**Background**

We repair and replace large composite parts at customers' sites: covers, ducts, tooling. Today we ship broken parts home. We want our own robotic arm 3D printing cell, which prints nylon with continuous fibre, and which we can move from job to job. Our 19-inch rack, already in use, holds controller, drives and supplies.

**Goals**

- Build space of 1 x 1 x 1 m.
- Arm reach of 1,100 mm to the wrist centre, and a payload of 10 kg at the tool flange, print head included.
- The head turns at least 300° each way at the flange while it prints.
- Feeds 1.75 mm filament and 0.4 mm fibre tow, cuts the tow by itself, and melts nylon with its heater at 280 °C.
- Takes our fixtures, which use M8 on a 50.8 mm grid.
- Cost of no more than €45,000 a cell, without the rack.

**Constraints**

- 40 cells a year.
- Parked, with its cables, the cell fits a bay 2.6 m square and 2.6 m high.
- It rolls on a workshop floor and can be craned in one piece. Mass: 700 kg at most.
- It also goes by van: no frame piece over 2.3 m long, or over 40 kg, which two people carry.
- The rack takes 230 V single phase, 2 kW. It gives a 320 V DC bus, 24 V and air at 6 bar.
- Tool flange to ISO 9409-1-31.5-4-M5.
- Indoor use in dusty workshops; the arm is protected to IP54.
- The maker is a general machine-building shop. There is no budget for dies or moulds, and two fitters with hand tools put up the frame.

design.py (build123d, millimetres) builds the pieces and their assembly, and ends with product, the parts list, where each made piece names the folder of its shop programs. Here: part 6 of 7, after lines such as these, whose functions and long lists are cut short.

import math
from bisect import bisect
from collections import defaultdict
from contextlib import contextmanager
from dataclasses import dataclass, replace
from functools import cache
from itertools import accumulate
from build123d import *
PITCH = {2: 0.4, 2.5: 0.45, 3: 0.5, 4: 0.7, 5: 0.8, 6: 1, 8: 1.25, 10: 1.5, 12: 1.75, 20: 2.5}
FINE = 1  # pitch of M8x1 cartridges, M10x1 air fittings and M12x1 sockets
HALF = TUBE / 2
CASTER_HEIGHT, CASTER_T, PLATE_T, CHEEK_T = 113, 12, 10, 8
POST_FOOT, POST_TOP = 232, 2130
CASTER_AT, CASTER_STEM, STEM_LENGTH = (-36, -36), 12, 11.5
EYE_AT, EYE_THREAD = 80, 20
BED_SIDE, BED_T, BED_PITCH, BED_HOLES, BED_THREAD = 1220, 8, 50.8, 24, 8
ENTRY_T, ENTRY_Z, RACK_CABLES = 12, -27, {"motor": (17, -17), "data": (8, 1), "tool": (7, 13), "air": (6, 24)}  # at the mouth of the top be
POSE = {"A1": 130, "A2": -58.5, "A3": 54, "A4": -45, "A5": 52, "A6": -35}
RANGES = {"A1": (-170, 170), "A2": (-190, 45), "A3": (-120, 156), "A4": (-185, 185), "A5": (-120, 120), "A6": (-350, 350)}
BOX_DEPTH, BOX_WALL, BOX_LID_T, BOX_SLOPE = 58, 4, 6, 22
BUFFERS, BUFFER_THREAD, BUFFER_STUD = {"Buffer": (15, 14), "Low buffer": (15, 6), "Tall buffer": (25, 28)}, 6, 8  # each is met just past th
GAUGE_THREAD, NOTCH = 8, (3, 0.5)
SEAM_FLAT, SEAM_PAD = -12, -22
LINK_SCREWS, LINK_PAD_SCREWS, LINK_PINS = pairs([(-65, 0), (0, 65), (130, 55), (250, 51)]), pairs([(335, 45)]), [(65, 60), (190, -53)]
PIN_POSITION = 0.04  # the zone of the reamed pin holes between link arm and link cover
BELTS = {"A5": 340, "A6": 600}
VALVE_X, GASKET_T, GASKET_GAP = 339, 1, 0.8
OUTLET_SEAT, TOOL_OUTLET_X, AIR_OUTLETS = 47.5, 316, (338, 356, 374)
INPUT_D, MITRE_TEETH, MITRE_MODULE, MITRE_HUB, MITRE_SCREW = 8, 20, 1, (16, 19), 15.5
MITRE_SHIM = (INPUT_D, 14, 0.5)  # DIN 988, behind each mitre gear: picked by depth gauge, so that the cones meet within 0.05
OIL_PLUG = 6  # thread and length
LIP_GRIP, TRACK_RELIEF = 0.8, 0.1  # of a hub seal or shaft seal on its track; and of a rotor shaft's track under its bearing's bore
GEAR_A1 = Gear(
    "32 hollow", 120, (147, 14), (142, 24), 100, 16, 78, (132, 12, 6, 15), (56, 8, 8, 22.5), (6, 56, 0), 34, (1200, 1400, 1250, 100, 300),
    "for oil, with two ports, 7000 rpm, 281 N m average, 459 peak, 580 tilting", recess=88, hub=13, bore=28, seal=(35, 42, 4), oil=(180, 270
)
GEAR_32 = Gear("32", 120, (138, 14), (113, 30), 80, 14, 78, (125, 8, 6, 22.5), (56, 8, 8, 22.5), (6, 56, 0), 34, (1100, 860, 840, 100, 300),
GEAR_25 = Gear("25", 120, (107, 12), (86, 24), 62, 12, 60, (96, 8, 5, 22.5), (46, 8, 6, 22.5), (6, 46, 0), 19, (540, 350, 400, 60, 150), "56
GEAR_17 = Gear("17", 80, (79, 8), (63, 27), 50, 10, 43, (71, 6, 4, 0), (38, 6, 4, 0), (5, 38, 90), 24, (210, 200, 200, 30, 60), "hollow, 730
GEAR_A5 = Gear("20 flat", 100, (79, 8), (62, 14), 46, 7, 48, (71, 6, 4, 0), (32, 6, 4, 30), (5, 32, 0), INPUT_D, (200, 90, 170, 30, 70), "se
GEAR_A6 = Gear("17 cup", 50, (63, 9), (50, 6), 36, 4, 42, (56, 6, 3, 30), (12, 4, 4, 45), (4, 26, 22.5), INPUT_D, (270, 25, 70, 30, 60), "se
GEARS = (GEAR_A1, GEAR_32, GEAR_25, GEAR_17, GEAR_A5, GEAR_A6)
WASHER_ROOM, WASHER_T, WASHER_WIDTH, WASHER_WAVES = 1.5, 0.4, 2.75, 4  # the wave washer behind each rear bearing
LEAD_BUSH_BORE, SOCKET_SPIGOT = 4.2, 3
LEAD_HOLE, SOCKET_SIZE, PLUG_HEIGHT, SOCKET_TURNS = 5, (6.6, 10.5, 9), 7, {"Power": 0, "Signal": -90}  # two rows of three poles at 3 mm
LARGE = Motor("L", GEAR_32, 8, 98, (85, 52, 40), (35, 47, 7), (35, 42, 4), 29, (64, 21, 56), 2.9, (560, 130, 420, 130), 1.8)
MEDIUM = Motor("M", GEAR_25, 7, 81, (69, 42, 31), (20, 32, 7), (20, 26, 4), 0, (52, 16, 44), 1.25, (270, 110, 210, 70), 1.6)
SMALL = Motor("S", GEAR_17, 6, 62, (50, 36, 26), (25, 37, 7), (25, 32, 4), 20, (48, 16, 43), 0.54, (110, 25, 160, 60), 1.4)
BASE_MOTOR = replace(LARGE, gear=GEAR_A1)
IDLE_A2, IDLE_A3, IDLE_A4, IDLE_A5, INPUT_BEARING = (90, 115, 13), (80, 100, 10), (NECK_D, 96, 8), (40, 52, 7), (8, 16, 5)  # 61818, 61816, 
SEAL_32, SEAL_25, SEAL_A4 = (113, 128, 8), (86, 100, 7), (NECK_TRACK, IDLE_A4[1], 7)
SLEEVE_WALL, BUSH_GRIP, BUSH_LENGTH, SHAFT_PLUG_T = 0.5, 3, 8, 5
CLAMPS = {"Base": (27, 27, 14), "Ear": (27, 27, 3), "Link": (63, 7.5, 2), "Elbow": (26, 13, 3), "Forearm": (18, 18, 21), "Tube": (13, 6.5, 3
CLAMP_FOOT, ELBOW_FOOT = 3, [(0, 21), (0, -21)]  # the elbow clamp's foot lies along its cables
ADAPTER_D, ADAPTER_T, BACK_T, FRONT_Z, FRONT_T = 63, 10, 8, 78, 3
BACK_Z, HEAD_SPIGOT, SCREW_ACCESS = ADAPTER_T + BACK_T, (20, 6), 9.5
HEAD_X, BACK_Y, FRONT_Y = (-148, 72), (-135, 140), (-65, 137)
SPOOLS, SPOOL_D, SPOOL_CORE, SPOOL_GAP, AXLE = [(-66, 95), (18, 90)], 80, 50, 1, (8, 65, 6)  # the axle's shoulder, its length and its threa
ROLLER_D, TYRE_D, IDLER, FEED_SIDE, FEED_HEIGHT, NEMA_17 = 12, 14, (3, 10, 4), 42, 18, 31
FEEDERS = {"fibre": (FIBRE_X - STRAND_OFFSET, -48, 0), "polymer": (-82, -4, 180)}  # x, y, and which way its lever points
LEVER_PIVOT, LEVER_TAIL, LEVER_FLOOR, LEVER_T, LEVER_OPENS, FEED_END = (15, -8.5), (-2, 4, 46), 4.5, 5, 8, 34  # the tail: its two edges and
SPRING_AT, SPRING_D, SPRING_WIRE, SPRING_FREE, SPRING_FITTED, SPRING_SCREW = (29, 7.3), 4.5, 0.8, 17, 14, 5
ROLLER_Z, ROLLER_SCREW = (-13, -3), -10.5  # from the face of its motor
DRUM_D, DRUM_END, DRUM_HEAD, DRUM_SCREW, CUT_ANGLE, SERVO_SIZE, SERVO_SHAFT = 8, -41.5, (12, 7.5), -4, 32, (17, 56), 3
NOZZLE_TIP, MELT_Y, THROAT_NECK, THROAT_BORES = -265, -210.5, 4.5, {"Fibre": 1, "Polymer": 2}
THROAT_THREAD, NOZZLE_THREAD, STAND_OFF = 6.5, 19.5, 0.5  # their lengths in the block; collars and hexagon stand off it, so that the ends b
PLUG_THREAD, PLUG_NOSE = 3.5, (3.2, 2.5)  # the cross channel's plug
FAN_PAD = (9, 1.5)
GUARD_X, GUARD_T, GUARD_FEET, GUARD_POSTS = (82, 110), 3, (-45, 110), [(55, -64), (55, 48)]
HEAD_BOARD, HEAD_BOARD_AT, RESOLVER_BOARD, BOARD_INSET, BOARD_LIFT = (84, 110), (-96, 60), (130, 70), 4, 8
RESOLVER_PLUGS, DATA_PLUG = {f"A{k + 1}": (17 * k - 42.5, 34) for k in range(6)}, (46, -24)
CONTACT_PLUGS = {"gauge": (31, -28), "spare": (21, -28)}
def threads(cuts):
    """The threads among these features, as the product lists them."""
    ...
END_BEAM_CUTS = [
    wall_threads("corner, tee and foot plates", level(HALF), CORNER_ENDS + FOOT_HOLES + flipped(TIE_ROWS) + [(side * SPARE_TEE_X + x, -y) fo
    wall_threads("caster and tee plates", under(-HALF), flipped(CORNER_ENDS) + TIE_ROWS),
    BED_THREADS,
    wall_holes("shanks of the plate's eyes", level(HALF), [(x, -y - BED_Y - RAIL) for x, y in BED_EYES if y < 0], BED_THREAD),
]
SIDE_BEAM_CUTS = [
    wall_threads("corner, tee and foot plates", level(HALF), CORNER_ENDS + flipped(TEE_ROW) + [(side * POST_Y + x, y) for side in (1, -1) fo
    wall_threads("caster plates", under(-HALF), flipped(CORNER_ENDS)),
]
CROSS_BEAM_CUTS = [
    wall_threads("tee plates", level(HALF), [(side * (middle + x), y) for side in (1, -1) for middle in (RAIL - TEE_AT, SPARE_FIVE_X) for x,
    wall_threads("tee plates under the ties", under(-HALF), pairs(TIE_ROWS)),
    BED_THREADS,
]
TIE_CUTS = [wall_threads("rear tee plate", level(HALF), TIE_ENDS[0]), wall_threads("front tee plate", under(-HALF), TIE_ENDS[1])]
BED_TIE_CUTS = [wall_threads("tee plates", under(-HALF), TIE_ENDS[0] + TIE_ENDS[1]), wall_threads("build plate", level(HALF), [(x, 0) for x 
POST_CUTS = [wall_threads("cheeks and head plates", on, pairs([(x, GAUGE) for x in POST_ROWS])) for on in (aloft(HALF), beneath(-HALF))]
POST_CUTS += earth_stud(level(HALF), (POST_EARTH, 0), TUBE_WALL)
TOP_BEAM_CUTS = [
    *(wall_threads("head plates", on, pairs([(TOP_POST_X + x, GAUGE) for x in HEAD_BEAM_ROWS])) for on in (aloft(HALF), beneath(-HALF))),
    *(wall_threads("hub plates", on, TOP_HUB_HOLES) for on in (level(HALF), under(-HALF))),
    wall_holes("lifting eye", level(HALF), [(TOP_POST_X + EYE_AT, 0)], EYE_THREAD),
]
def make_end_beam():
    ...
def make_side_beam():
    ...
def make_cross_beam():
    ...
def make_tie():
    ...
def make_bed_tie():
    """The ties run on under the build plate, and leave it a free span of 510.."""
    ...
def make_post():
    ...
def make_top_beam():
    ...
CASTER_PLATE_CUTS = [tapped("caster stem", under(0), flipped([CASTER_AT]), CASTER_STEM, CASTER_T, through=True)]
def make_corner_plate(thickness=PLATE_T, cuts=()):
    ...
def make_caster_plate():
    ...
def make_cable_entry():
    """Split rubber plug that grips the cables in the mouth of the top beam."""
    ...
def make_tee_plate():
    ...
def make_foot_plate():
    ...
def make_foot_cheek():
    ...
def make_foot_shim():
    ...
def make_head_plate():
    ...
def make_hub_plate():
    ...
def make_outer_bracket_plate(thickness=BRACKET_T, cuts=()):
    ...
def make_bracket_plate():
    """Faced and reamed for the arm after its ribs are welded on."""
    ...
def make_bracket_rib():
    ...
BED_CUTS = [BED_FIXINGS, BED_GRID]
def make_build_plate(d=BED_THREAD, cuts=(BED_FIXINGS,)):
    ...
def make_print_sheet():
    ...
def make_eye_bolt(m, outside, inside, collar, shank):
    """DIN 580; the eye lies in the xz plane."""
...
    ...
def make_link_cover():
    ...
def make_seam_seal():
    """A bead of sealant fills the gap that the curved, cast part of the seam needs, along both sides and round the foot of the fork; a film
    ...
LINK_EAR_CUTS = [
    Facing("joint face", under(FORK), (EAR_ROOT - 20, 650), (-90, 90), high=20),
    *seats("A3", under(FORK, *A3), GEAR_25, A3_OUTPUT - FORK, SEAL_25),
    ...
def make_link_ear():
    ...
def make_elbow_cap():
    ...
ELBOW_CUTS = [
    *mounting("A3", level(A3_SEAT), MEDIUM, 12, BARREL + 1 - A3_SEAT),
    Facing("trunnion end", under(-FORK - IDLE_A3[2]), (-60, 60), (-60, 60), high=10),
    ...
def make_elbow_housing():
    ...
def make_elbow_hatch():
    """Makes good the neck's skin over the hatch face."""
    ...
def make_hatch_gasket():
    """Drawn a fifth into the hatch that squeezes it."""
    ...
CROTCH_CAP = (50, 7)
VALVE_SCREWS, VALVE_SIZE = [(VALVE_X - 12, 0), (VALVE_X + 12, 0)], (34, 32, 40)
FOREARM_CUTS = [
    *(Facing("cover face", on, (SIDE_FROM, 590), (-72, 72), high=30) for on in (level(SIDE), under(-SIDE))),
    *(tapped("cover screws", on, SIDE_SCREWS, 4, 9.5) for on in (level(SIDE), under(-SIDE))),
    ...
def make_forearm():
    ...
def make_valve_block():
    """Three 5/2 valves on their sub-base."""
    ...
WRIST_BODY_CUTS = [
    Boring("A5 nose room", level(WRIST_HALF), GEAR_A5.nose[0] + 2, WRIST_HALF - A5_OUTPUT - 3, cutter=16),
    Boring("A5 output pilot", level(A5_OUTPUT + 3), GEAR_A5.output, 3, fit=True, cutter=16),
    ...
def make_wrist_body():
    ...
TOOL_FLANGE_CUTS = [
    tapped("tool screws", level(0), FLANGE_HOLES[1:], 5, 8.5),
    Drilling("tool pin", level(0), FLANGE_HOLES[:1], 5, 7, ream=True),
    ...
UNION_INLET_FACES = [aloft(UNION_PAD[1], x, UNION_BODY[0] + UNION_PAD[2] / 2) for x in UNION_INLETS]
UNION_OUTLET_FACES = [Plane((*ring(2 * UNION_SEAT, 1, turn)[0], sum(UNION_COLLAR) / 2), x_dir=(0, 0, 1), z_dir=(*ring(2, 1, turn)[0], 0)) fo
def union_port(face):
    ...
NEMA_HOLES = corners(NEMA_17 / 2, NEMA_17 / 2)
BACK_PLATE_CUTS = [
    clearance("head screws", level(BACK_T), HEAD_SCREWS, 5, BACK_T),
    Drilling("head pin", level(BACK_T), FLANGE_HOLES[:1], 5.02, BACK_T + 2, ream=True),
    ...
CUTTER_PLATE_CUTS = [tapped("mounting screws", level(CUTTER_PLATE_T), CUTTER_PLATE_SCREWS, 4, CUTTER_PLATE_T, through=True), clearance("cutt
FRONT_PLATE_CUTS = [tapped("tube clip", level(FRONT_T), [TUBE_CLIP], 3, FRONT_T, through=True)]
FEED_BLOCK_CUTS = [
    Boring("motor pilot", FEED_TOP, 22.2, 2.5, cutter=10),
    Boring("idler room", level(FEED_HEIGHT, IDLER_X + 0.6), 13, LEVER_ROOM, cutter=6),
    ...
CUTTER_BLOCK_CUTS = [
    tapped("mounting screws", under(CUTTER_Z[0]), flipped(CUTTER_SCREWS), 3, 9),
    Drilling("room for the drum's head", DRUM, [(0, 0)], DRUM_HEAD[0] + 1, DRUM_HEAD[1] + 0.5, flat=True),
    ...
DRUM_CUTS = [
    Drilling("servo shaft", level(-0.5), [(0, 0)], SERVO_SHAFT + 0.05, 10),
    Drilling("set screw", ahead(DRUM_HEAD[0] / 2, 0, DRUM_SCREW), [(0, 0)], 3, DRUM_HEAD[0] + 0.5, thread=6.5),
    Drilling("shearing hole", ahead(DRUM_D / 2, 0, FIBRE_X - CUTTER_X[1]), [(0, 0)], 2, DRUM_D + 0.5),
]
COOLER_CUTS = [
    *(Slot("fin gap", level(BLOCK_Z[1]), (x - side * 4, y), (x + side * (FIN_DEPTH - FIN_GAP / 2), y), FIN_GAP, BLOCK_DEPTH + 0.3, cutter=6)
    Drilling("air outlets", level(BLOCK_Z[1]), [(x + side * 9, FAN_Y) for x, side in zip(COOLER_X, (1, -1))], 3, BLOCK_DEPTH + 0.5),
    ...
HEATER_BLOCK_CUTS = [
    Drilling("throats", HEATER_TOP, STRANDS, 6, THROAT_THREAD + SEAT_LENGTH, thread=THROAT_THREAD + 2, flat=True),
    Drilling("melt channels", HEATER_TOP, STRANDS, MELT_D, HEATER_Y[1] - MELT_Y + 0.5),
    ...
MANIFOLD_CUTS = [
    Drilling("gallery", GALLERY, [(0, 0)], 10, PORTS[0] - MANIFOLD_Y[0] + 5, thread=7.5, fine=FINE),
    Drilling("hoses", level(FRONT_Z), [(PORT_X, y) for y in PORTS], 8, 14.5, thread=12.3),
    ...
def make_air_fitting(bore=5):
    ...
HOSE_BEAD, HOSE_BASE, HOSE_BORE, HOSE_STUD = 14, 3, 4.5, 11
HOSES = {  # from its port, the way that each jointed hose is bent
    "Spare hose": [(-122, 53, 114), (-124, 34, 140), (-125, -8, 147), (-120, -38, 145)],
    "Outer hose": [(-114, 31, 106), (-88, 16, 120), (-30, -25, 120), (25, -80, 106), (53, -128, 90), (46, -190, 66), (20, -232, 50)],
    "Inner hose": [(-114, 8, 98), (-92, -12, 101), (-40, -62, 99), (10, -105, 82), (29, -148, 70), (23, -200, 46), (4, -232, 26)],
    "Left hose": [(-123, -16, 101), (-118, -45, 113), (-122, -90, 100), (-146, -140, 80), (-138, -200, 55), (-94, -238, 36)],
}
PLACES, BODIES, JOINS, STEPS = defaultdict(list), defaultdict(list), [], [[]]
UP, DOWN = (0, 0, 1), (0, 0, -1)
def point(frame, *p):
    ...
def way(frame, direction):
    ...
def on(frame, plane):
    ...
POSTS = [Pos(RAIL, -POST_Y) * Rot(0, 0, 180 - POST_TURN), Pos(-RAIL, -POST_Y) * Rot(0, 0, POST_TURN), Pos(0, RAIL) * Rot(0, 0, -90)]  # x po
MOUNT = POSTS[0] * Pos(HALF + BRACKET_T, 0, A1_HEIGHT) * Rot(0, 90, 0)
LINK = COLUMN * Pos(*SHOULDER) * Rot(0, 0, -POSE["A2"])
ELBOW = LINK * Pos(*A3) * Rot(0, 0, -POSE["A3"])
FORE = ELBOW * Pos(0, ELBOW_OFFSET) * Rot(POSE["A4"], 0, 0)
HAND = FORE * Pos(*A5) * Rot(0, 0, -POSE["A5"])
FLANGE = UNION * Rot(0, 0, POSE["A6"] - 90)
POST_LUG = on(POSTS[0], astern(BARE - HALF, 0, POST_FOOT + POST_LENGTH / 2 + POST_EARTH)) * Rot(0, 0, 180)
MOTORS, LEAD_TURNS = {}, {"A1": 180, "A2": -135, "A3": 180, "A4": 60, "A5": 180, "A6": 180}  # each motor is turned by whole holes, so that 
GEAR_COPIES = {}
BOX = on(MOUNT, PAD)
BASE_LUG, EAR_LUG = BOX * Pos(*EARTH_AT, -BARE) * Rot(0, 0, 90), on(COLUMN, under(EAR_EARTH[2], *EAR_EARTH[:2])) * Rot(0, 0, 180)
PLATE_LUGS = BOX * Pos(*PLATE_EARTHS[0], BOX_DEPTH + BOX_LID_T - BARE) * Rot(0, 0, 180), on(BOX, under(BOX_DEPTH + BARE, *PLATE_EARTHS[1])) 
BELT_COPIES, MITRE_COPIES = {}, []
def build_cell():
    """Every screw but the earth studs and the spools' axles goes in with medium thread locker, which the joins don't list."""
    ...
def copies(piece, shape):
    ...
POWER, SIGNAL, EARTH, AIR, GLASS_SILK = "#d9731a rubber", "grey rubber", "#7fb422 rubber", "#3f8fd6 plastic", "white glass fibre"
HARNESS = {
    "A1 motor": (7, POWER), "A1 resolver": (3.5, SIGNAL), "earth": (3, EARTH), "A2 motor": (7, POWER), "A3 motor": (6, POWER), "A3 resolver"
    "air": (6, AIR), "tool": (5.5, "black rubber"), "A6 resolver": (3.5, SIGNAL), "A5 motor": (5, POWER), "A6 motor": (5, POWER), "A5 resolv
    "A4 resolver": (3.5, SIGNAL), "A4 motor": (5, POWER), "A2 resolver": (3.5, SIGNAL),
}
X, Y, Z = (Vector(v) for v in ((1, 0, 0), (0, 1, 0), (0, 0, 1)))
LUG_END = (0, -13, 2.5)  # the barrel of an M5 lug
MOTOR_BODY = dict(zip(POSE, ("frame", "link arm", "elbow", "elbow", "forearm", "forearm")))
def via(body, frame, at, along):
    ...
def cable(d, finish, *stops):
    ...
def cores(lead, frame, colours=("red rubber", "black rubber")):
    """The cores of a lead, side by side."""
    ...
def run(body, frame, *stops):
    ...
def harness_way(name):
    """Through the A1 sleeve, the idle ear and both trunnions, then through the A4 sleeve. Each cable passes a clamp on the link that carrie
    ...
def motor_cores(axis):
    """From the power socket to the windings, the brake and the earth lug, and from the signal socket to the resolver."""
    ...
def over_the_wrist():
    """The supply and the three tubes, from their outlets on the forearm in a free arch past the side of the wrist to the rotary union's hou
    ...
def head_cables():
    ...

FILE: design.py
def cables_from_the_rack():
    """They come through the top beam, and hang in a loop beside the post; so does the frame's earth wire. The rack is left out, and they end in the beam."""
    lid, beam = BOX * Pos(0, 0, BOX_DEPTH + BOX_LID_T), POSTS[0] * Pos(0, 0, POST_TOP + HALF)
    starts = (
        via("frame", on(lid * Pos(*MOTOR_SOCKET), HOOD_GLAND), (0, 0, 62), Z),
        *(via("frame", lid, (*ROUND_SOCKETS[name], 76), Z) for name in ("data", "tool")),
        via("frame", lid, (*AIR_PORT, 23), Z),
    )
    loop = (((985, -474, 1420), (1, 0.4, 0.25)), ((1208, -480, 1496), (1, 0, 0.9)), ((1275, -500, 1680), Z), ((1165, -570, 1920), (-0.55, -0.25, 1)))
    hanging = lambda name, shift: run("frame", Pos(0, 0, 75) if name == "data" else Pos(0, shift / 2, shift / 4), loop[0]) + run("frame", Pos(0, -shift), *loop[1:])
    cables = [
        cable(d, "black rubber", start, *hanging(name, across - RACK_CABLES["motor"][1]), *run("frame", beam, ((-HALF - 70, across, ENTRY_Z - 58), (0.45, 0, 1)), ((-HALF - 2, across, ENTRY_Z), X), ((0, across, ENTRY_Z), X)))
        for (name, (d, across)), start in zip(RACK_CABLES.items(), starts)
    ]
    bond = run("frame", PLATE_LUGS[0], (LUG_END, -Y), ((-4, -40, 40), (-0.3, -0.5, 1))) + run("frame", Pos(0, 40), ((1000, -455, 1335), (1, 0.3, 0.2)), ((1170, -480, 1480), (0.1, -0.2, 1)), ((1175, -550, 1770), (-0.1, -0.2, 1)), ((1105, -590, 1960), (-0.6, -0.1, 1)))
    return cables + [cable(3, EARTH, *bond, via("frame", POST_LUG, LUG_END, Y))]


def cable_list():
    arm = [cable(d, finish, *harness_way(name)) for name, (d, finish) in HARNESS.items()]
    arm += [core for axis in POSE for core in motor_cores(axis)]
    data = run("frame", BOX, ((*ROUND_SOCKETS["data"], BOX_DEPTH - 2), -Z), ((DATA_PLUG[0], 20, 40), -Y), ((*DATA_PLUG, BOARD_LIFT + 9), -Z))
    contacts = [
        cable(3, SIGNAL, *run("frame", BOX, ((*ROUND_SOCKETS[name], BOX_DEPTH - 2), -Z), *bend, ((*plug, BOARD_LIFT + 9), -Z)))
        for (name, plug), bend in zip(CONTACT_PLUGS.items(), ([((4, 0, 30), (1, -0.8, 0))], [((24, 24, 38), (0.2, -1, 0))]))
    ]
    pin_at = lambda y: via("frame", BOX, (MOTOR_SOCKET[0] - 40, MOTOR_SOCKET[1] + y, BOX_DEPTH - 6), -Z)
    grounds = [
        cable(3, EARTH, pin_at(8), via("frame", BOX, (EARTH_AT[0] + 28, EARTH_AT[1] - 10, 24), (0.2, 1, -0.6)), via("frame", BASE_LUG, LUG_END, Y)),
        cable(3, EARTH, pin_at(-8), via("frame", BOX, (-58, -44, BOX_DEPTH - 16), (-0.5, -1, 0)), via("frame", PLATE_LUGS[1], LUG_END, Y)),
    ]
    valves = cores(cable(2, "black rubber", *run("forearm", FORE, ((TOOL_OUTLET_X + 3, OUTLET_SEAT - 8, -2), -Y), ((VALVE_X - 10, VALVE_SIZE[1] / 2, -24), -Y))), FORE)
    valves += [cable(4, AIR, *run("forearm", FORE, ((VALVE_X + 8 * (k - 1), VALVE_SIZE[1] / 2 - 0.5, 0), (0.3 * k, 1, 0)), ((x, OUTLET_SEAT - 6, 0), Y))) for k, x in enumerate(AIR_OUTLETS)]
    return cables_from_the_rack() + arm + [cable(5, SIGNAL, *data)] + grounds + contacts + valves + over_the_wrist() + head_cables()


# ---------------------------------------------------------------- the lists of the product

ORANGE, BLUE, BLACK = "#f47a0c paint", "#2628a8 paint", "#1b1b1e paint"
BLACK_ALLOY = "#1b1b1e anodised aluminium"
STEEL, BRACKET_STEEL, CAST, ALLOY = "mild steel S235", "structural steel S355", "aluminium A356", "aluminium 6061-T6"


def made(folder, material, finish, cuts=()):
    return {"folder": folder, "material": material, "finish": finish, "threads": threads(cuts)}


def bought(name, finish, material="steel", grams=None, **words):
    return {"bought": name, "finish": finish, "material": material, **({"grams": grams} if grams else {}), **words}


def thread(m, start, end, male=True, at=(0, 0), fine=0):
    return {"male": male, "d": m, "pitch": fine or PITCH[m], "from": [*at, start], "to": [*at, end]}


def set_screw_thread(outside, bore, z=0):
    return [{"male": False, "d": 3, "pitch": PITCH[3], "from": [outside / 2, 0, z], "to": [bore / 2, 0, z]}]

def piece_list():
    pieces = {
        "End beam": made("end_beam", STEEL, ORANGE, END_BEAM_CUTS),
        "Side beam": made("side_beam", STEEL, ORANGE, SIDE_BEAM_CUTS),
        "Cross beam": made("cross_beam", STEEL, ORANGE, CROSS_BEAM_CUTS),
        "Tie": made("tie", STEEL, ORANGE, TIE_CUTS),
        "Bed tie": made("bed_tie", STEEL, ORANGE, BED_TIE_CUTS),
        "Post": made("post", STEEL, ORANGE, POST_CUTS),
        "Top beam": made("top_beam", STEEL, ORANGE, TOP_BEAM_CUTS),
        "Caster plate": made("caster_plate", STEEL, ORANGE, CASTER_PLATE_CUTS),
        **{name: made(name.lower().replace(" ", "_"), STEEL, ORANGE) for name in ("Corner plate", "Tee plate", "Foot plate", "Foot cheek", "Head plate", "Hub plate")},
        "Foot shim": made("foot_shim", "galvanised steel DX51D", "zinc steel"),
        "Bracket plate": made("bracket_plate", BRACKET_STEEL, BLUE),
        "Outer bracket plate": made("outer_bracket_plate", BRACKET_STEEL, BLUE),
        "Bracket rib": made("bracket_rib", STEEL, BLUE),
        "Build plate": made("build_plate", ALLOY, "#9a97b3 anodised aluminium", BED_CUTS),
        "Print sheet": made("print_sheet", "PET", "white plastic"),
        "Base": made("base", CAST, BLACK, BASE_CUTS),
        "Base floor": made("base_floor", "aluminium 5052-H32", "aluminium", FLOOR_CUTS),
        "Connector box": made("connector_box", "ASA", "black plastic"),
        **{name: made(name.lower().replace(" ", "_"), "rubber EPDM", "black rubber") for name in ("Box gasket", "Lid gasket", "Shoulder gasket")},
        "Connector plate": made("connector_plate", ALLOY, BLACK_ALLOY, CONNECTOR_PLATE_CUTS),
        "Resolver board": made("resolver_board", "FR4", "green"),
        "Column": made("column", CAST, ORANGE, COLUMN_CUTS),
        "Idle ear": made("idle_ear", CAST, ORANGE, IDLE_EAR_CUTS),
        "Column cover": made("column_cover", CAST, ORANGE),
        "Idle cover": made("idle_cover", CAST, ORANGE),
        "Link arm": made("link_arm", CAST, ORANGE, LINK_ARM_CUTS),
        "Link cover": made("link_cover", CAST, ORANGE, LINK_COVER_CUTS),
        "Link ear": made("link_ear", CAST, ORANGE, LINK_EAR_CUTS),
        "Elbow cap": made("elbow_cap", "ASA", "black plastic"),
        "Elbow housing": made("elbow_housing", CAST, ORANGE, ELBOW_CUTS),
        "Elbow hatch": made("elbow_hatch", "ASA", ORANGE.replace("paint", "plastic")),
        "Hatch gasket": made("hatch_gasket", "rubber EPDM", "black rubber"),
        "Forearm": made("forearm", CAST, ORANGE, FOREARM_CUTS),
        "Forearm cover": made("forearm_cover", CAST, ORANGE),
        "Cover gasket": made("cover_gasket", "rubber EPDM", "black rubber"),
        "Wrist body": made("wrist_body", ALLOY, ORANGE, WRIST_BODY_CUTS),
        "Input sleeve": made("input_sleeve", ALLOY, "aluminium"),
        "Pinion shaft": made("pinion_shaft", "steel C45", "blackened steel"),
        "Tool flange": made("tool_flange", "alloy steel 42CrMo4", "blackened steel", TOOL_FLANGE_CUTS),
        "Adapter": made("adapter", ALLOY, "aluminium"),
        "Back plate": made("back_plate", ALLOY, "#a38f3c anodised aluminium", BACK_PLATE_CUTS),
        "Front plate": made("front_plate", ALLOY, BLACK_ALLOY, FRONT_PLATE_CUTS),
        "Guard": made("guard", ALLOY, BLACK_ALLOY),
        "Cutter plate": made("cutter_plate", ALLOY, "aluminium", CUTTER_PLATE_CUTS),
        "Feed block": made("feed_block", ALLOY, "aluminium", FEED_BLOCK_CUTS),
        "Idler lever": made("idler_lever", ALLOY, "aluminium"),
        "Board cover": made("board_cover", "ASA", "black plastic"),
        "Motor housing A1": made("motor_housing_a1", ALLOY, "aluminium", housing_cuts(BASE_MOTOR)),
        "Cutter block": made("cutter_block", "stainless steel 420", "stainless steel", CUTTER_BLOCK_CUTS),
        "Cutter drum": made("cutter_drum", "stainless steel 420", "stainless steel", DRUM_CUTS),
        "Cooler": made("cooler", ALLOY, "aluminium", COOLER_CUTS),
        "Heater block": made("heater_block", "brass C360", "brass", HEATER_BLOCK_CUTS),
        **{name: made(name.lower().replace(" ", "_"), "stainless steel 304", "stainless steel") for name in ("Seat bush", "Needle bush")},
        "Manifold": made("manifold", ALLOY, BLACK_ALLOY, MANIFOLD_CUTS),
        "Head board": made("head_board", "FR4", "green"),
    }
    for m in (LARGE, MEDIUM, SMALL):
        size, low = m.name, m.name.lower()
        motor, brake, resolver = f"frameless servo motor {m.stator[0]} mm, 320 V, {m.torque} N m", f"spring-applied brake {m.brake[0]} mm, 24 V, {1.4 * m.torque:.1f} N m, D bore", f"hollow shaft resolver, D bore {m.bearing[0] - 1}"
        pieces |= {
            f"Motor housing {size}": made(f"motor_housing_{low}", ALLOY, "aluminium", housing_cuts(m)),
            f"End shield {size}": made(f"end_shield_{low}", ALLOY, "aluminium", shield_cuts(m)),
            f"Rotor shaft {size}": made(f"rotor_shaft_{low}", "steel C45", "blackened steel"),
            f"Stator {size}": bought(motor, "copper", grams=m.grams[0]),
            f"Rotor {size}": bought(motor, "dark grey steel", grams=m.grams[1]),
            f"Brake {size}": bought(brake, "zinc steel", grams=m.grams[2] - 30),
            f"Brake disc {size}": bought(brake, "dark grey steel", grams=30),
            f"Resolver {size}": bought(resolver, "stainless steel", grams=m.grams[3] - 15),
            f"Resolver rotor {size}": bought(resolver, "copper", grams=15),
            f"Wave washer {size}": bought("wave spring washer {:g} x {:g} x {}, 80 N at {}".format(*washer_sizes(m), WASHER_T, WASHER_ROOM), "blackened steel", "spring steel", flexible=True),
            f"Shaft seal {size}": bought("radial shaft seal {}x{}x{}, FKM".format(*m.seal), "black rubber", "rubber FKM"),
        }
    for m in (BASE_MOTOR, SMALL):
        pieces[f"Cable sleeve {m.name}"] = made(f"cable_sleeve_{m.name.lower()}", "stainless steel 304", "stainless steel")
        pieces[f"Sleeve bush {m.name}"] = bought(f"push-on end bush for {m.gear.bore} mm conduit", "black plastic", "PA6")
    for gear in GEARS:
        unit = f"strain wave reducer size {gear.name}, {gear.ratio}:1, with crossed roller output bearing, {gear.rating}"
        for part, grams in zip(("Circular spline", "Output bearing outer", "Output bearing inner", "Flexspline", "Wave generator"), gear.grams):
            pieces[f"{part} {gear.name}"] = bought(unit, "steel", grams=grams)
        ports = [thread(OIL_PLUG, gear.face, gear.face - OIL_PLUG - 2, False, p) for p in gear.oil_ports]
        pieces[f"Output bearing inner {gear.name}"]["threads"] = [thread(gear.output_bolts[2], gear.face, gear.cup_end, False, p) for p in gear.ring(output=True)] + ports
        if gear.seal:
            pieces[f"Hub seal {gear.name}"] = bought(unit, "black rubber", "rubber FKM")
    for kind, (width, height, _) in CLAMPS.items():
        pieces[f"{kind} clamp"] = bought(f"lined cable clamp {width} x {height}", "black plastic", "PA6")
    pieces["Elbow clamp"]["threads"] = [thread(3, 0, CLAMP_FOOT, False, p) for p in ELBOW_FOOT]  # moulded-in nuts
    for kind, rating in (("Power", "600 V 12 A"), ("Signal", "250 V 2 A")):
        pieces |= {f"{kind} {half}": bought(f"latching {half}, 2 x 3 poles at 3 mm, {rating}, keyed", "black plastic", "PA6") for half in ("socket", "plug")}
    for size, sizes in BEARINGS.items():
        name = f"BEARING {size}" if len(size) < 5 else "sealed ball bearing {} {}x{}x{}".format(size, *sizes) + ", C3" * (size != "61807")
        pieces |= {f"Bearing {size} {part}": {"bought": name} if len(size) < 5 else bought(name, "steel") for part in ("inner", "outer")}
    standards = {"Screw": "ISO4762", "Bolt": "ISO4017", "Sunk screw": "ISO10642", "Set screw": "ISO4026", "Nut": "ISO4032", "Lock nut": "ISO7040", "Washer": "ISO7089", "Dowel": "ISO2338"}
    for name in PLACES:
        kind, _, size = name.rpartition(" ")
        if kind in standards:
            pieces[name] = {"bought": f"{standards[kind]} {size}"}
    pieces |= {f"Diamond pin {d}x20": bought(f"diamond locating pin {d} m6 x 20, hardened and ground", "steel") for d in (6, 8)}
    caster, stepper, fan = "levelling caster 76 mm, 500 kg, M12 stem", "NEMA 17 stepper motor 24 V 1.2 A 0.28 N m", "fan 50 x 10, 24 V 2 W"
    servo = "servo gearmotor 17 mm with its driver, 24 V 8 W, CAN, 0.5 N m at 60 rpm"
    hybrid = "M12 hybrid, Y-coded, 30 V, 4 poles of 6 A and 4 of 0.5 A"
    union = "rotary union with slip ring, ISO 9409-1-31.5-4-M5, three air ways M5 for 10 bar, four rings of 6 A at 30 V for supply and CAN, M12 sockets, 120 rpm, 1.5 N m to start, 50 N m tilting"
    spacer = lambda m, length, stud: [thread(m, length, length - min(3 * m, length - 1), False), thread(m, 0, -stud) if stud else thread(m, 0, 3 * m, False)]
    pieces |= {
        "Caster body": bought(caster, "#e6e2dc paint", "aluminium", 700, threads=[thread(CASTER_STEM, CASTER_HEIGHT, CASTER_HEIGHT + STEM_LENGTH)]),
        "Caster wheel": bought(caster, "black plastic", "PA6", 160),
        "Caster foot": bought(caster, "black plastic", "PA6", 290),
        "Lifting eye": bought("forged lifting point M20 with a pear-shaped bail, 1 t", "dark grey steel", threads=[thread(EYE_THREAD, 0, -30)]),
        "Plate eye": bought("eye bolt DIN 580 M8", "stainless steel", threads=[thread(BED_THREAD, 0, -13)]),
        "Cable entry": bought("split cable entry plug for 78 x 78, four cables", "black rubber", "rubber EPDM"),
        "Lead bush": bought(f"insulating bush {LEAD_HOLE} x {LEAD_BUSH_BORE} x 9", "white plastic", "PA6"),
        "Stop pin": bought("stop pin 12 m6 x 38, hardened and ground steel with a urethane jacket of 16 x 16", "black rubber"),
        "Gauge cartridge": bought("mastering gauge cartridge M8x1 with its cap", "zinc steel", threads=[thread(GAUGE_THREAD, 0, -5, fine=FINE)]),
        **{name: bought("rubber buffer {} x {} with M6 stud".format(*size), "black rubber", "rubber NBR", threads=[thread(BUFFER_THREAD, 0, -BUFFER_STUD)]) for name, size in BUFFERS.items()},
        **{name: bought("end cover {} x {}, NBR on steel".format(*size), "black rubber", "rubber NBR") for name, size in (("Saddle cap", SADDLE_CAP), ("Crotch cap", CROTCH_CAP), ("Shaft plug", (LARGE.bore, SHAFT_PLUG_T)))},
        **{name: bought("radial shaft seal {}x{}x{}".format(*size), "black rubber", "rubber NBR") for name, size in (("Seal 32", SEAL_32), ("Seal 25", SEAL_25), ("Seal A4", SEAL_A4))},
        "Motor socket": bought("heavy-duty panel socket, size 16 B, 40 poles and earth, 500 V 16 A, keyed", "aluminium", "aluminium", 260),
        "Motor plug": bought("heavy-duty plug with hood, size 16 B, 40 poles and earth, 500 V 16 A, keyed", "#b9b9c0 paint", "aluminium", 450),
        "Round socket": bought("push-pull round socket, M12x1, 8 poles, 30 V 2 A, keyed", "nickel", "brass", 35, threads=[thread(12, 0, -BOX_LID_T - 2, fine=FINE)]),
        "Round plug": bought("push-pull round plug, 8 poles, 30 V 2 A, keyed", "nickel", "brass", 70),
        "Tool socket": bought(f"push-pull socket, {hybrid}", "nickel", "brass", 35, threads=[thread(12, 0, -BOX_LID_T - 2, fine=FINE)]),
        "Tool plug": bought(f"push-pull plug, {hybrid}", "nickel", "brass", 70),
        "Head plug": bought(f"short push-pull plug, {hybrid}", "black plastic", "PA6", 20),
        "Rotary union housing": bought(union, "aluminium", "aluminium", 300, threads=threads(map(union_port, UNION_INLET_FACES[1:]))),
        "Rotary union core": bought(union, "aluminium", "aluminium", 400, threads=threads(map(union_port, UNION_OUTLET_FACES[1:]))),
        **{f"{kind} plug": bought(f"{kind.lower()} push-pull plug, {hybrid}", "black plastic", "PA6", 15) for kind in ("Angled", "Straight")},
        "Union elbow": bought("push-in swivel elbow M5, 6 mm tube", "nickel", "brass", 8, threads=[thread(5, 0, -5)]),
        "Cable grip": bought("strain relief bush for 6 mm cable, 11 mm hole", "black plastic", "PA6"),
        **{f"Earth lug M{m}": bought(f"ring terminal M{m} for the earth wire", "tin", "copper") for m in (3, 5)},
        **{f"Lock washer M{m}": bought(f"serrated lock washer for M{m}", "zinc steel") for m in (3, 5)},
        "Fan spacer": bought("plain spacer 3.4 x 6 x 5", "aluminium", "aluminium"),
        "Seam seal": bought("oil-proof silicone flange sealant, cured in place", "#55504c rubber", "silicone"),
        "Oil plug": bought(f"hexagon socket plug M{OIL_PLUG}, {OIL_PLUG} long, with sealant", "zinc steel", threads=[thread(OIL_PLUG, 0, -OIL_PLUG)]),
        "Gallery plug": bought("blanking plug M10x1, 6 long, with sealant", "brass", "brass", threads=[thread(10, 0, -6, fine=FINE)]),
        "Melt plug": bought("blanking plug M4, 6 long, with a dog point and sealant for 350 C", "stainless steel", "stainless steel", threads=[thread(4, 0, -PLUG_THREAD)]),
        "Board spacer": bought("spacer M3x8 with stud", "brass", "brass", threads=spacer(3, BOARD_LIFT, 5)),
        "Head spacer": bought("round spacer M4x60", "aluminium", "aluminium", threads=spacer(4, FRONT_Z - BACK_Z, 0)),
        "Guard foot": bought("spacer M4x10 with stud", "aluminium", "aluminium", threads=spacer(4, GUARD_X[0] - HEAD_X[1], 8)),
        "Guard spacer": bought("spacer M4x25 with stud", "aluminium", "aluminium", threads=spacer(4, GUARD_GAP, 8)),
        "Guard post": bought("round spacer M4x25", "aluminium", "aluminium", threads=spacer(4, GUARD_GAP, 0)),
        "Valve block": bought("valve island, three 5/2 valves, 24 V 1 W", "grey plastic", "aluminium", 120, threads=[thread(4, 0, 9, False, (x - VALVE_X, y)) for x, y in VALVE_SCREWS]),
        "Motor pulley": bought(f"timing pulley HTD 5M, 24 teeth, flanged, bore {GEAR_17.shaft}", "aluminium", "aluminium", threads=set_screw_thread(PULLEY_D - 5, GEAR_17.shaft)),
        "Input pulley": bought("timing pulley HTD 5M, 24 teeth, bore 8", "aluminium", "aluminium", threads=set_screw_thread(PULLEY_D - 5, INPUT_D)),
        **{f"Belt {axis}": bought(f"timing belt HTD {length}-5M-6", "black rubber", "rubber CR") for axis, length in BELTS.items()},
        "Mitre gear": bought("mitre gear, module 1, 20 teeth, hardened and lapped", "steel", threads=set_screw_thread(MITRE_HUB[0], INPUT_D, MITRE_SCREW)),
        "Mitre spacer": bought("ground spacer ring {:g} x {:g} x {:g}".format(*MITRE_SPACER), "steel"),
        "Mitre shim": bought("shim ring DIN 988 {} x {} x {}, picked from a set in steps of 0.05".format(*MITRE_SHIM), "steel"),
        "Stepper": bought(stepper, "black paint", grams=170, threads=[thread(3, 0, 5, False, p) for p in NEMA_HOLES]),
        "Stepper shaft": bought(stepper, "steel", grams=50),
        "Polymer roller": bought("hobbed feed roller 12 mm, hardened", "steel", threads=set_screw_thread(ROLLER_D, 5, ROLLER_SCREW)),
        "Fibre roller": bought("urethane-tyred feed roller 14 mm", "red plastic", "aluminium", threads=set_screw_thread(ROLLER_D, 5, ROLLER_SCREW)),
        "Idler spring": bought(f"compression spring {SPRING_WIRE} x {SPRING_D} x {SPRING_FREE} free, 11 coils, 7.5 N/mm, ground ends", "steel", "spring steel"),
        "Pivot screw": bought("shoulder screw 4 x 5, M3", "blackened steel", threads=[thread(3, 0, -4.3)]),
        "Tube coupler": bought("push-in coupler M6 for 4 mm PTFE tube, bored through", "brass", "brass", threads=[thread(6, 0, -5)]),
        "Run-out switch": bought("in-line filament switch M6 with push-in mouth, 24 V 0.1 A", "black plastic", "aluminium", 6, threads=[thread(6, 0, -5)]),
        "Tow sensor": bought("in-line through-beam thread sensor M6 with push-in mouth, bore 0.8, for 0.2 to 0.6 mm, 24 V 15 mA, NPN", "black plastic", "aluminium", 8, threads=[thread(6, 0, -5)]),
        "Spool axle": bought("knurled shoulder screw {} x {}, M{}".format(*AXLE), "stainless steel", "stainless steel", threads=[thread(AXLE[2], 0, -7.5)]),
        "Fibre needle": bought("capillary tube 1.2 x 0.3, one end countersunk", "stainless steel", "stainless steel 316"),
        "Spool": bought("spool of 1.75 mm filament or 0.4 mm fibre tow, 80 x 58", "black plastic", "PS", 180),
        "Drag washer": bought("self-adhesive felt washer 8.4 x 18 x 1.5", "grey felt", "felt"),
        "Cutter servo": bought(servo, "black paint", grams=60),
        "Servo output": bought(servo, "steel", grams=8),
        "Fan pad": bought("plastic washer M3, {} x {}".format(*FAN_PAD), ORANGE.replace("paint", "plastic"), "PA6"),
        "Fan grille": bought("wire finger guard for a 50 mm fan", "stainless steel", "stainless steel"),
        "Fan": bought(fan, "#c9b48a plastic", "PBT-GF30", 12),
        "Fan wheel": bought(fan, "black plastic", "PBT-GF30", 6),
        **{f"{strand} throat": bought(f"heat break M6 with a collar, Ti-6Al-4V, bore {bore}", "stainless steel", "titanium", 3, threads=[thread(6, STAND_OFF, -THROAT_THREAD)]) for strand, bore in THROAT_BORES.items()},
        "Nozzle": bought("hardened nozzle M6, 1 mm", "blackened steel", threads=[thread(6, STAND_OFF, -NOZZLE_THREAD)]),
        "Heater": bought("heater cartridge 6 x 30, 24 V 80 W, with thermal fuse", "stainless steel", "stainless steel"),
        "Thermistor": bought("screw-in thermistor M3, 100 k", "brass", "brass", threads=[thread(3, 0, -4.5)]),
        "Sock": bought("silicone sock for the heater block, with a retaining lip", "#1f8fc4 rubber", "silicone"),
        "Air valve": bought("2/2 solenoid valve, 24 V 2 W", "#3f8fd6 plastic", "aluminium", 70),
        "Air fitting": bought("push-in bulkhead fitting M10x1, 6 mm tube", "#23407c plastic", "brass", 14, threads=[thread(10, 0, -6, fine=FINE)]),
        "Throttle fitting": bought("push-in bulkhead fitting M10x1 with a 0.8 mm orifice, 6 mm tube outside, 4 mm inside", "#23407c plastic", "brass", 14, threads=[thread(10, 0, -6, fine=FINE)]),
        **{name: bought("push-in fitting M5, 6 mm tube", "nickel", "brass", 5, threads=[thread(5, 0, -5)]) for name in ("Cooler fitting", "Union fitting")},
        "Tube clip": bought("twin clip for 6 mm tube", "#ff8a1e plastic", "PA6"),
    }
    hose, bright = "jointed air hose 1/4 inch with M8 stud and nozzle", "#ff8a1e plastic"
    pieces |= {name: bought(hose, bright if name == "Spare hose" else "black plastic", "acetal (POM)", 20 if name == "Spare hose" else 45) for name in HOSES}
    pieces |= {"Hose base": bought(hose, "brass", "brass", threads=[thread(8, 0, -HOSE_STUD)]), "Hose tip": bought(hose, bright, "acetal (POM)", 2)}
    return pieces


BEARINGS = {"61807": LARGE.bearing, "6804": MEDIUM.bearing, "6805": SMALL.bearing, "61818": IDLE_A2, "61816": IDLE_A3, "K08008": IDLE_A4, "61808": IDLE_A5, "688": INPUT_BEARING, "623": IDLER}
GUARD_GAP = GUARD_X[1] - GUARD_X[0] - GUARD_T
# axis: motor, gear, rated and peak N m (the lesser of the motor's and of the gear's average and repeated peak), degrees a second
DRIVES = {
    "A1": (BASE_MOTOR, GEAR_A1, 275, 459, 300), "A2": (LARGE, GEAR_32, 275, 459, 225), "A3": (MEDIUM, GEAR_25, 120, 217, 225),
    "A4": (SMALL, GEAR_17, 32, 56, 381), "A5": (SMALL, GEAR_A5, 34, 57, 311), "A6": (SMALL, GEAR_A6, 19, 35, 492),
}
MOTOR_COPY = {"A1": 1, "A2": 2, "A3": 1, "A4": 1, "A5": 2, "A6": 3}


def hinge(name, carrier, moves, frame, axis=UP, **words):
    return {"name": name, "type": "hinge", "on": carrier, "moves": moves, "at": point(frame, 0, 0, 0), "axis": way(frame, axis), **words}


def joint_list():
    links = ["frame", "column", "link arm", "elbow", "forearm", "wrist", "flange"]
    frames = [(MOUNT, UP), (LINK, DOWN), (ELBOW, DOWN), (FORE, (1, 0, 0)), (HAND, DOWN), (FLANGE, UP)]
    joints = [hinge(axis, links[k], links[k + 1], *frames[k], range=[v - POSE[axis] for v in RANGES[axis]]) for k, axis in enumerate(POSE)]
    joints += [hinge(f"{axis} rotor", carrier, f"{axis} rotor", MOTORS[axis]) for axis, carrier in MOTOR_BODY.items()]
    # The A6 pinion runs in the forearm, on the A5 axis; its turn is counted from the wrist, so that the A6 motor follows when A5 tilts
    joints += [hinge("A5 input", "forearm", "A5 input", HAND), hinge("A6 pinion", "wrist", "A6 pinion", HAND, DOWN), hinge("A6 input", "wrist", "A6 input", FLANGE)]
    for k, strand in enumerate(FEEDERS):
        joints += [
            hinge(f"{strand} feed", "flange", f"{strand} roller", PLACES["Stepper"][k]),
            hinge(f"{strand} lever", "flange", f"{strand} lever", PLACES["Pivot screw"][k], DOWN, range=[0, LEVER_OPENS]),
            hinge(f"{strand} idler", f"{strand} lever", f"{strand} idler", PLACES["Bearing 623 outer"][k]),
        ]
    joints += [hinge(f"{strand} spool", "flange", f"{strand} spool", at) for strand, at in zip(("polymer", "fibre"), PLACES["Spool"])]
    return joints + [hinge("cutter", "flange", "drum", PLACES["Cutter drum"][0], range=[0, CUT_ANGLE]), hinge("fan", "flange", "fan", PLACES["Fan"][0])]


def stop_list():
    return [{"joint": f"{strand} lever", "at": at, "between": [f"Idler lever-{k}", f"Feed block-{k}"]} for k, strand in enumerate(FEEDERS, 1) for at in (0, LEVER_OPENS)]


def spring_list():
    return [
        {"copy": f"Idler spring-{k}", "from": ["flange", point(at, 0, 0, SPRING_FITTED)], "to": [f"{strand} lever", point(at, 0, 0, 0)]}
        for k, (strand, at) in enumerate(zip(FEEDERS, PLACES["Idler spring"]), 1)
    ]


def couple_list():
    inputs = {"A5": "A5 input", "A6": "A6 input"}
    couples = [{"follows": inputs.get(axis, f"{axis} rotor"), "drive": axis, "ratio": -DRIVES[axis][1].ratio, "between": [names[4], names[3]], "unit": True} for axis, names in GEAR_COPIES.items()]
    couples.append({"follows": "A6 pinion", "drive": "A6 input", "ratio": -1, "between": MITRE_COPIES})
    return couples + [{"follows": f"{axis} rotor", "drive": drive, "between": BELT_COPIES[axis][:2], "belt": BELT_COPIES[axis][2]} for axis, drive in (("A5", "A5 input"), ("A6", "A6 pinion"))]


def tolerance_list():
    """The pin holes of the link's seam are reamed in one set-up, and held closer than usual, so that dowel and diamond pin go in together."""
    return {
        piece: {"features": [{"at": [x, y, SEAM_FLAT + inward], "d": 6, "position": PIN_POSITION} for x, y in LINK_PINS]}
        for piece, inward in (("Link arm", 6), ("Link cover", -6))
    }


def drive_list():
    drives = [
        {"joint": axis, "by": [f"{part} {m.name}-{MOTOR_COPY[axis]}" for part in ("Stator", "Rotor")], "rated": rated, "peak": peak, "speed": speed, "brake": True, **({"with": "A5"} if axis == "A6" else {})}
        for axis, (m, _, rated, peak, speed) in DRIVES.items()
    ]
    drives += [{"joint": f"{strand} feed", "by": [f"Stepper-{k}", f"Stepper shaft-{k}"], "rated": 0.2, "peak": 0.28, "speed": 1800} for k, strand in enumerate(FEEDERS, 1)]
    return drives + [{"joint": "cutter", "by": ["Cutter servo-1", "Servo output-1"], "rated": 0.5, "peak": 0.8, "speed": 360}]


APPROACH = (-107.9, -26.4, 52.4, -68.3, -112.9, 25.6)
LAYER = [
    (-110.9, -18.2, 42.7, -69.5, -116, 25.9), (-113.8, -17.1, 48.5, -67.1, -115.8, 17.7), (-116.9, -15.1, 53.4, -65, -115.8, 9.5), (-122.4, -17.9, 52.6, -68.6, -121.5, 11.2),
    (-128, -19.9, 50.8, -71.6, -127.5, 12.5), (-124.7, -21.7, 46, -72.2, -127.9, 20.1), (-121.5, -22.7, 40.2, -73.2, -128.3, 27.7), (-116.1, -20.8, 41.9, -71.5, -122, 26.9),
]


def show_list():
    pose = lambda angles: dict(zip(POSE, angles))
    turns = {"fibre feed": 550, "fibre idler": -800, "fibre spool": 110, "polymer feed": -76, "polymer idler": 92, "polymer spool": 13, "fan": 400}
    feed = lambda k: {joint: k * turn for joint, turn in turns.items()}
    return [
        {"move": pose(APPROACH), "seconds": 1.4},
        {"move": pose(LAYER[0]), "seconds": 0.4},
        *({"move": pose(angles) | feed(k), "seconds": 0.35, "steady": True} for k, angles in enumerate(LAYER[1:] + LAYER[:1], 1)),
        {"move": {"cutter": CUT_ANGLE}, "seconds": 0.15},
        {"move": pose(APPROACH) | {"cutter": 0}, "seconds": 0.35},
        {"move": pose([0] * 6), "seconds": 1.4},
    ]


if __name__ == "__main__":
    build_cell()
    assembly = Compound(children=[
        *copies("End beam", make_end_beam()),  # End beam

        *copies("Side beam", make_side_beam()),  # Side beam
        *copies("Cross beam", make_cross_beam()),  # Cross beam
        *copies("Tie", make_tie()),  # Tie
        *copies("Bed tie", make_bed_tie()),  # Bed tie
        *copies("Tee plate", make_tee_plate()),  # Tee plate
        *copies("Corner plate", make_corner_plate()),  # Corner plate
        *copies("Caster plate", make_caster_plate()),  # Caster plate
        *copies("Caster body", make_caster_body()),  # Caster body
        *copies("Caster wheel", make_caster_wheel()),  # Caster wheel
        *copies("Caster foot", make_caster_foot()),  # Caster foot
        *copies("Build plate", make_build_plate()),  # Build plate
        *copies("Plate eye", make_eye_bolt(BED_THREAD, 36, 20, 20, 13)),  # Plate eye
        *copies("Print sheet", make_print_sheet()),  # Print sheet
        *copies("Foot plate", make_foot_plate()),  # Foot plate
        *copies("Foot cheek", make_foot_cheek()),  # Foot cheek
        *copies("Post", make_post()),  # Post
        *copies("Foot shim", make_foot_shim()),  # Foot shim
        *copies("Top beam", make_top_beam()),  # Top beam
        *copies("Lifting eye", make_lifting_eye()),  # Lifting eye
        *copies("Cable entry", make_cable_entry()),  # Cable entry
        *copies("Head plate", make_head_plate()),  # Head plate
        *copies("Earth lug M5", make_earth_lug(5)),  # Earth lug M5
        *copies("Lock washer M5", make_ring(5.3, 9, LOCK_T)),  # Lock washer M5
        *copies("Hub plate", make_hub_plate()),  # Hub plate
        *copies("Bracket plate", make_bracket_plate()),  # Bracket plate
        *copies("Bracket rib", make_bracket_rib()),  # Bracket rib
        *copies("Outer bracket plate", make_outer_bracket_plate()),  # Outer bracket plate
        *copies("Base", make_base()),  # Base
        *copies("Motor housing A1", make_motor_housing(BASE_MOTOR)),  # Motor housing A1
        *copies("Motor housing L", make_motor_housing(LARGE)),  # Motor housing L
        *copies("Bearing 61807 inner", make_inner_ring(BEARINGS["61807"])),  # Bearing 61807 inner
        *copies("Bearing 61807 outer", make_outer_ring(BEARINGS["61807"])),  # Bearing 61807 outer
        *copies("Stator L", make_stator(LARGE)),  # Stator L
        *copies("Rotor shaft L", make_rotor_shaft(LARGE)),  # Rotor shaft L
        *copies("Rotor L", make_rotor(LARGE)),  # Rotor L
        *copies("Wave washer L", make_wave_washer(LARGE)),  # Wave washer L
        *copies("End shield L", make_end_shield(LARGE)),  # End shield L
        *copies("Shaft seal L", make_shaft_seal(LARGE.seal, LIP_GRIP)),  # Shaft seal L
        *copies("Shaft plug", make_end_cap(LARGE.bore, SHAFT_PLUG_T)),  # Shaft plug
        *copies("Earth lug M3", make_earth_lug(3)),  # Earth lug M3
        *copies("Lock washer M3", make_ring(3.2, 5.8, LOCK_T)),  # Lock washer M3
        *copies("Brake L", make_brake_body(LARGE)),  # Brake L
        *copies("Brake disc L", make_brake_disc(LARGE)),  # Brake disc L
        *copies("Resolver L", make_resolver_stator(LARGE)),  # Resolver L
        *copies("Resolver rotor L", make_resolver_rotor(LARGE)),  # Resolver rotor L
        *copies("Lead bush", make_lead_bush()),  # Lead bush
        *copies("Power socket", make_shield_socket("Power")),  # Power socket
        *copies("Power plug", make_shield_plug("Power")),  # Power plug
        *copies("Signal socket", make_shield_socket("Signal")),  # Signal socket
        *copies("Signal plug", make_shield_plug("Signal")),  # Signal plug
        *copies("Circular spline 32 hollow", make_circular_spline(GEAR_A1)),  # Circular spline 32 hollow
        *copies("Output bearing outer 32 hollow", make_output_outer_ring(GEAR_A1)),  # Output bearing outer 32 hollow
        *copies("Output bearing inner 32 hollow", make_output_inner_ring(GEAR_A1)),  # Output bearing inner 32 hollow
        *copies("Flexspline 32 hollow", make_flexspline(GEAR_A1)),  # Flexspline 32 hollow
        *copies("Wave generator 32 hollow", make_wave_generator(GEAR_A1)),  # Wave generator 32 hollow
        *copies("Hub seal 32 hollow", make_shaft_seal(GEAR_A1.seal, LIP_GRIP)),  # Hub seal 32 hollow
        *copies("Oil plug", make_set_screw(OIL_PLUG, OIL_PLUG)),  # Oil plug
        *copies("Circular spline 32", make_circular_spline(GEAR_32)),  # Circular spline 32
        *copies("Output bearing outer 32", make_output_outer_ring(GEAR_32)),  # Output bearing outer 32
        *copies("Output bearing inner 32", make_output_inner_ring(GEAR_32)),  # Output bearing inner 32
        *copies("Flexspline 32", make_flexspline(GEAR_32)),  # Flexspline 32
        *copies("Wave generator 32", make_wave_generator(GEAR_32)),  # Wave generator 32
        *copies("Cable sleeve L", make_cable_sleeve(BASE_MOTOR)),  # Cable sleeve L
        *copies("Sleeve bush L", make_sleeve_bush(GEAR_A1.bore)),  # Sleeve bush L
        *copies("Stop pin", make_stop_pin()),  # Stop pin
        *copies("Gauge cartridge", make_gauge_cartridge()),  # Gauge cartridge
        *copies("Base floor", make_base_floor()),  # Base floor
        *copies("Base clamp", make_cable_clamp(CLAMPS["Base"])),  # Base clamp
        *copies("Ear clamp", make_cable_clamp(CLAMPS["Ear"])),  # Ear clamp
        *copies("Link clamp", make_cable_clamp(CLAMPS["Link"])),  # Link clamp
        *copies("Elbow clamp", make_cable_clamp(CLAMPS["Elbow"], 3, ELBOW_FOOT)),  # Elbow clamp
        *copies("Forearm clamp", make_cable_clamp(CLAMPS["Forearm"])),  # Forearm clamp
        *copies("Tube clamp", make_cable_clamp(CLAMPS["Tube"])),  # Tube clamp
        *copies("Board spacer", make_spacer(3, 5, BOARD_LIFT, 5)),  # Board spacer
        *copies("Resolver board", make_resolver_board()),  # Resolver board
        *copies("Box gasket", make_box_gasket()),  # Box gasket
        *copies("Connector box", make_connector_box()),  # Connector box
        *copies("Lid gasket", make_lid_gasket()),  # Lid gasket
        *copies("Connector plate", make_connector_plate()),  # Connector plate
        *copies("Motor socket", make_motor_socket()),  # Motor socket
        *copies("Round socket", make_round_socket()),  # Round socket
        *copies("Tool socket", make_round_socket()),  # Tool socket
        *copies("Air fitting", make_air_fitting()),  # Air fitting
        *copies("Lock nut M10", make_lock_nut(10)),  # Lock nut M10
        *copies("Motor plug", make_motor_plug()),  # Motor plug
        *copies("Round plug", make_round_plug()),  # Round plug
        *copies("Tool plug", make_round_plug()),  # Tool plug
        *copies("Column", make_column()),  # Column
        *copies("Seal 32", make_shaft_seal(SEAL_32)),  # Seal 32
        *copies("Saddle cap", make_end_cap(*SADDLE_CAP)),  # Saddle cap
        *copies("Link arm", make_link_arm()),  # Link arm
        *copies("Elbow housing", make_elbow_housing()),  # Elbow housing
        *copies("Motor housing M", make_motor_housing(MEDIUM)),  # Motor housing M
        *copies("Bearing 6804 inner", make_inner_ring(BEARINGS["6804"])),  # Bearing 6804 inner
        *copies("Bearing 6804 outer", make_outer_ring(BEARINGS["6804"])),  # Bearing 6804 outer
        *copies("Stator M", make_stator(MEDIUM)),  # Stator M
        *copies("Rotor shaft M", make_rotor_shaft(MEDIUM)),  # Rotor shaft M
        *copies("Rotor M", make_rotor(MEDIUM)),  # Rotor M
        *copies("Wave washer M", make_wave_washer(MEDIUM)),  # Wave washer M
        *copies("End shield M", make_end_shield(MEDIUM)),  # End shield M
        *copies("Shaft seal M", make_shaft_seal(MEDIUM.seal, LIP_GRIP)),  # Shaft seal M
        *copies("Brake M", make_brake_body(MEDIUM)),  # Brake M
        *copies("Brake disc M", make_brake_disc(MEDIUM)),  # Brake disc M
        *copies("Resolver M", make_resolver_stator(MEDIUM)),  # Resolver M
        *copies("Resolver rotor M", make_resolver_rotor(MEDIUM)),  # Resolver rotor M
        *copies("Circular spline 25", make_circular_spline(GEAR_25)),  # Circular spline 25
        *copies("Output bearing outer 25", make_output_outer_ring(GEAR_25)),  # Output bearing outer 25
        *copies("Output bearing inner 25", make_output_inner_ring(GEAR_25)),  # Output bearing inner 25
        *copies("Flexspline 25", make_flexspline(GEAR_25)),  # Flexspline 25
        *copies("Wave generator 25", make_wave_generator(GEAR_25)),  # Wave generator 25
        *copies("Motor housing S", make_motor_housing(SMALL)),  # Motor housing S
        *copies("Bearing 6805 inner", make_inner_ring(BEARINGS["6805"])),  # Bearing 6805 inner
        *copies("Bearing 6805 outer", make_outer_ring(BEARINGS["6805"])),  # Bearing 6805 outer
        *copies("Stator S", make_stator(SMALL)),  # Stator S
        *copies("Rotor shaft S", make_rotor_shaft(SMALL)),  # Rotor shaft S
        *copies("Rotor S", make_rotor(SMALL)),  # Rotor S
        *copies("Wave washer S", make_wave_washer(SMALL)),  # Wave washer S
        *copies("End shield S", make_end_shield(SMALL)),  # End shield S
        *copies("Shaft seal S", make_shaft_seal(SMALL.seal, LIP_GRIP)),  # Shaft seal S
        *copies("Brake S", make_brake_body(SMALL)),  # Brake S
        *copies("Brake disc S", make_brake_disc(SMALL)),  # Brake disc S
        *copies("Resolver S", make_resolver_stator(SMALL)),  # Resolver S
        *copies("Resolver rotor S", make_resolver_rotor(SMALL)),  # Resolver rotor S
        *copies("Circular spline 17", make_circular_spline(GEAR_17)),  # Circular spline 17
        *copies("Output bearing outer 17", make_output_outer_ring(GEAR_17)),  # Output bearing outer 17
        *copies("Output bearing inner 17", make_output_inner_ring(GEAR_17)),  # Output bearing inner 17
        *copies("Flexspline 17", make_flexspline(GEAR_17)),  # Flexspline 17
        *copies("Wave generator 17", make_wave_generator(GEAR_17)),  # Wave generator 17
        *copies("Hub seal 17", make_shaft_seal(GEAR_17.seal, LIP_GRIP)),  # Hub seal 17
        *copies("Cable sleeve S", make_cable_sleeve(SMALL)),  # Cable sleeve S
        *copies("Sleeve bush S", make_sleeve_bush(GEAR_17.bore)),  # Sleeve bush S
        *copies("Hatch gasket", make_hatch_gasket()),  # Hatch gasket
        *copies("Elbow hatch", make_elbow_hatch()),  # Elbow hatch
        *copies("Link ear", make_link_ear()),  # Link ear
        *copies("Seal 25", make_shaft_seal(SEAL_25)),  # Seal 25
        *copies("Link cover", make_link_cover()),  # Link cover
        *copies("Bearing 61816 inner", make_inner_ring(BEARINGS["61816"])),  # Bearing 61816 inner
        *copies("Bearing 61816 outer", make_outer_ring(BEARINGS["61816"])),  # Bearing 61816 outer
        *copies("Seam seal", make_seam_seal()),  # Seam seal
        *copies("Elbow cap", make_elbow_cap()),  # Elbow cap
        *copies("Buffer", make_buffer("Buffer")),  # Buffer
        *copies("Low buffer", make_buffer("Low buffer")),  # Low buffer
        *copies("Tall buffer", make_buffer("Tall buffer")),  # Tall buffer
        *copies("Idle ear", make_idle_ear()),  # Idle ear
        *copies("Bearing 61818 inner", make_inner_ring(BEARINGS["61818"])),  # Bearing 61818 inner
        *copies("Bearing 61818 outer", make_outer_ring(BEARINGS["61818"])),  # Bearing 61818 outer
        *copies("Shoulder gasket", make_shoulder_gasket()),  # Shoulder gasket
        *copies("Column cover", make_column_cover()),  # Column cover
        *copies("Idle cover", make_idle_cover()),  # Idle cover
        *copies("Forearm", make_forearm()),  # Forearm
        *copies("Bearing K08008 inner", make_inner_ring(BEARINGS["K08008"])),  # Bearing K08008 inner
        *copies("Bearing K08008 outer", make_outer_ring(BEARINGS["K08008"])),  # Bearing K08008 outer
        *copies("Seal A4", make_shaft_seal(SEAL_A4)),  # Seal A4
        *copies("Crotch cap", make_end_cap(*CROTCH_CAP)),  # Crotch cap
        *copies("Valve block", make_valve_block()),  # Valve block
        *copies("Head plug", make_head_plug()),  # Head plug
        *copies("Throttle fitting", make_air_fitting(0.8)),  # Throttle fitting
        *copies("Wrist body", make_wrist_body()),  # Wrist body
        *copies("Bearing 61808 inner", make_inner_ring(BEARINGS["61808"])),  # Bearing 61808 inner
        *copies("Bearing 61808 outer", make_outer_ring(BEARINGS["61808"])),  # Bearing 61808 outer
        *copies("Circular spline 20 flat", make_circular_spline(GEAR_A5)),  # Circular spline 20 flat
        *copies("Output bearing outer 20 flat", make_output_outer_ring(GEAR_A5)),  # Output bearing outer 20 flat
        *copies("Output bearing inner 20 flat", make_output_inner_ring(GEAR_A5)),  # Output bearing inner 20 flat
        *copies("Flexspline 20 flat", make_flexspline(GEAR_A5)),  # Flexspline 20 flat
        *copies("Wave generator 20 flat", make_wave_generator(GEAR_A5)),  # Wave generator 20 flat
        *copies("Input sleeve", make_input_sleeve()),  # Input sleeve
        *copies("Pinion shaft", make_pinion_shaft()),  # Pinion shaft
        *copies("Bearing 688 inner", make_inner_ring(BEARINGS["688"])),  # Bearing 688 inner
        *copies("Bearing 688 outer", make_outer_ring(BEARINGS["688"])),  # Bearing 688 outer
        *copies("Mitre spacer", make_ring(*MITRE_SPACER)),  # Mitre spacer
        *copies("Mitre shim", make_ring(*MITRE_SHIM)),  # Mitre shim
        *copies("Mitre gear", make_mitre_gear()),  # Mitre gear
        *copies("Circular spline 17 cup", make_circular_spline(GEAR_A6)),  # Circular spline 17 cup
        *copies("Output bearing outer 17 cup", make_output_outer_ring(GEAR_A6)),  # Output bearing outer 17 cup
        *copies("Output bearing inner 17 cup", make_output_inner_ring(GEAR_A6)),  # Output bearing inner 17 cup
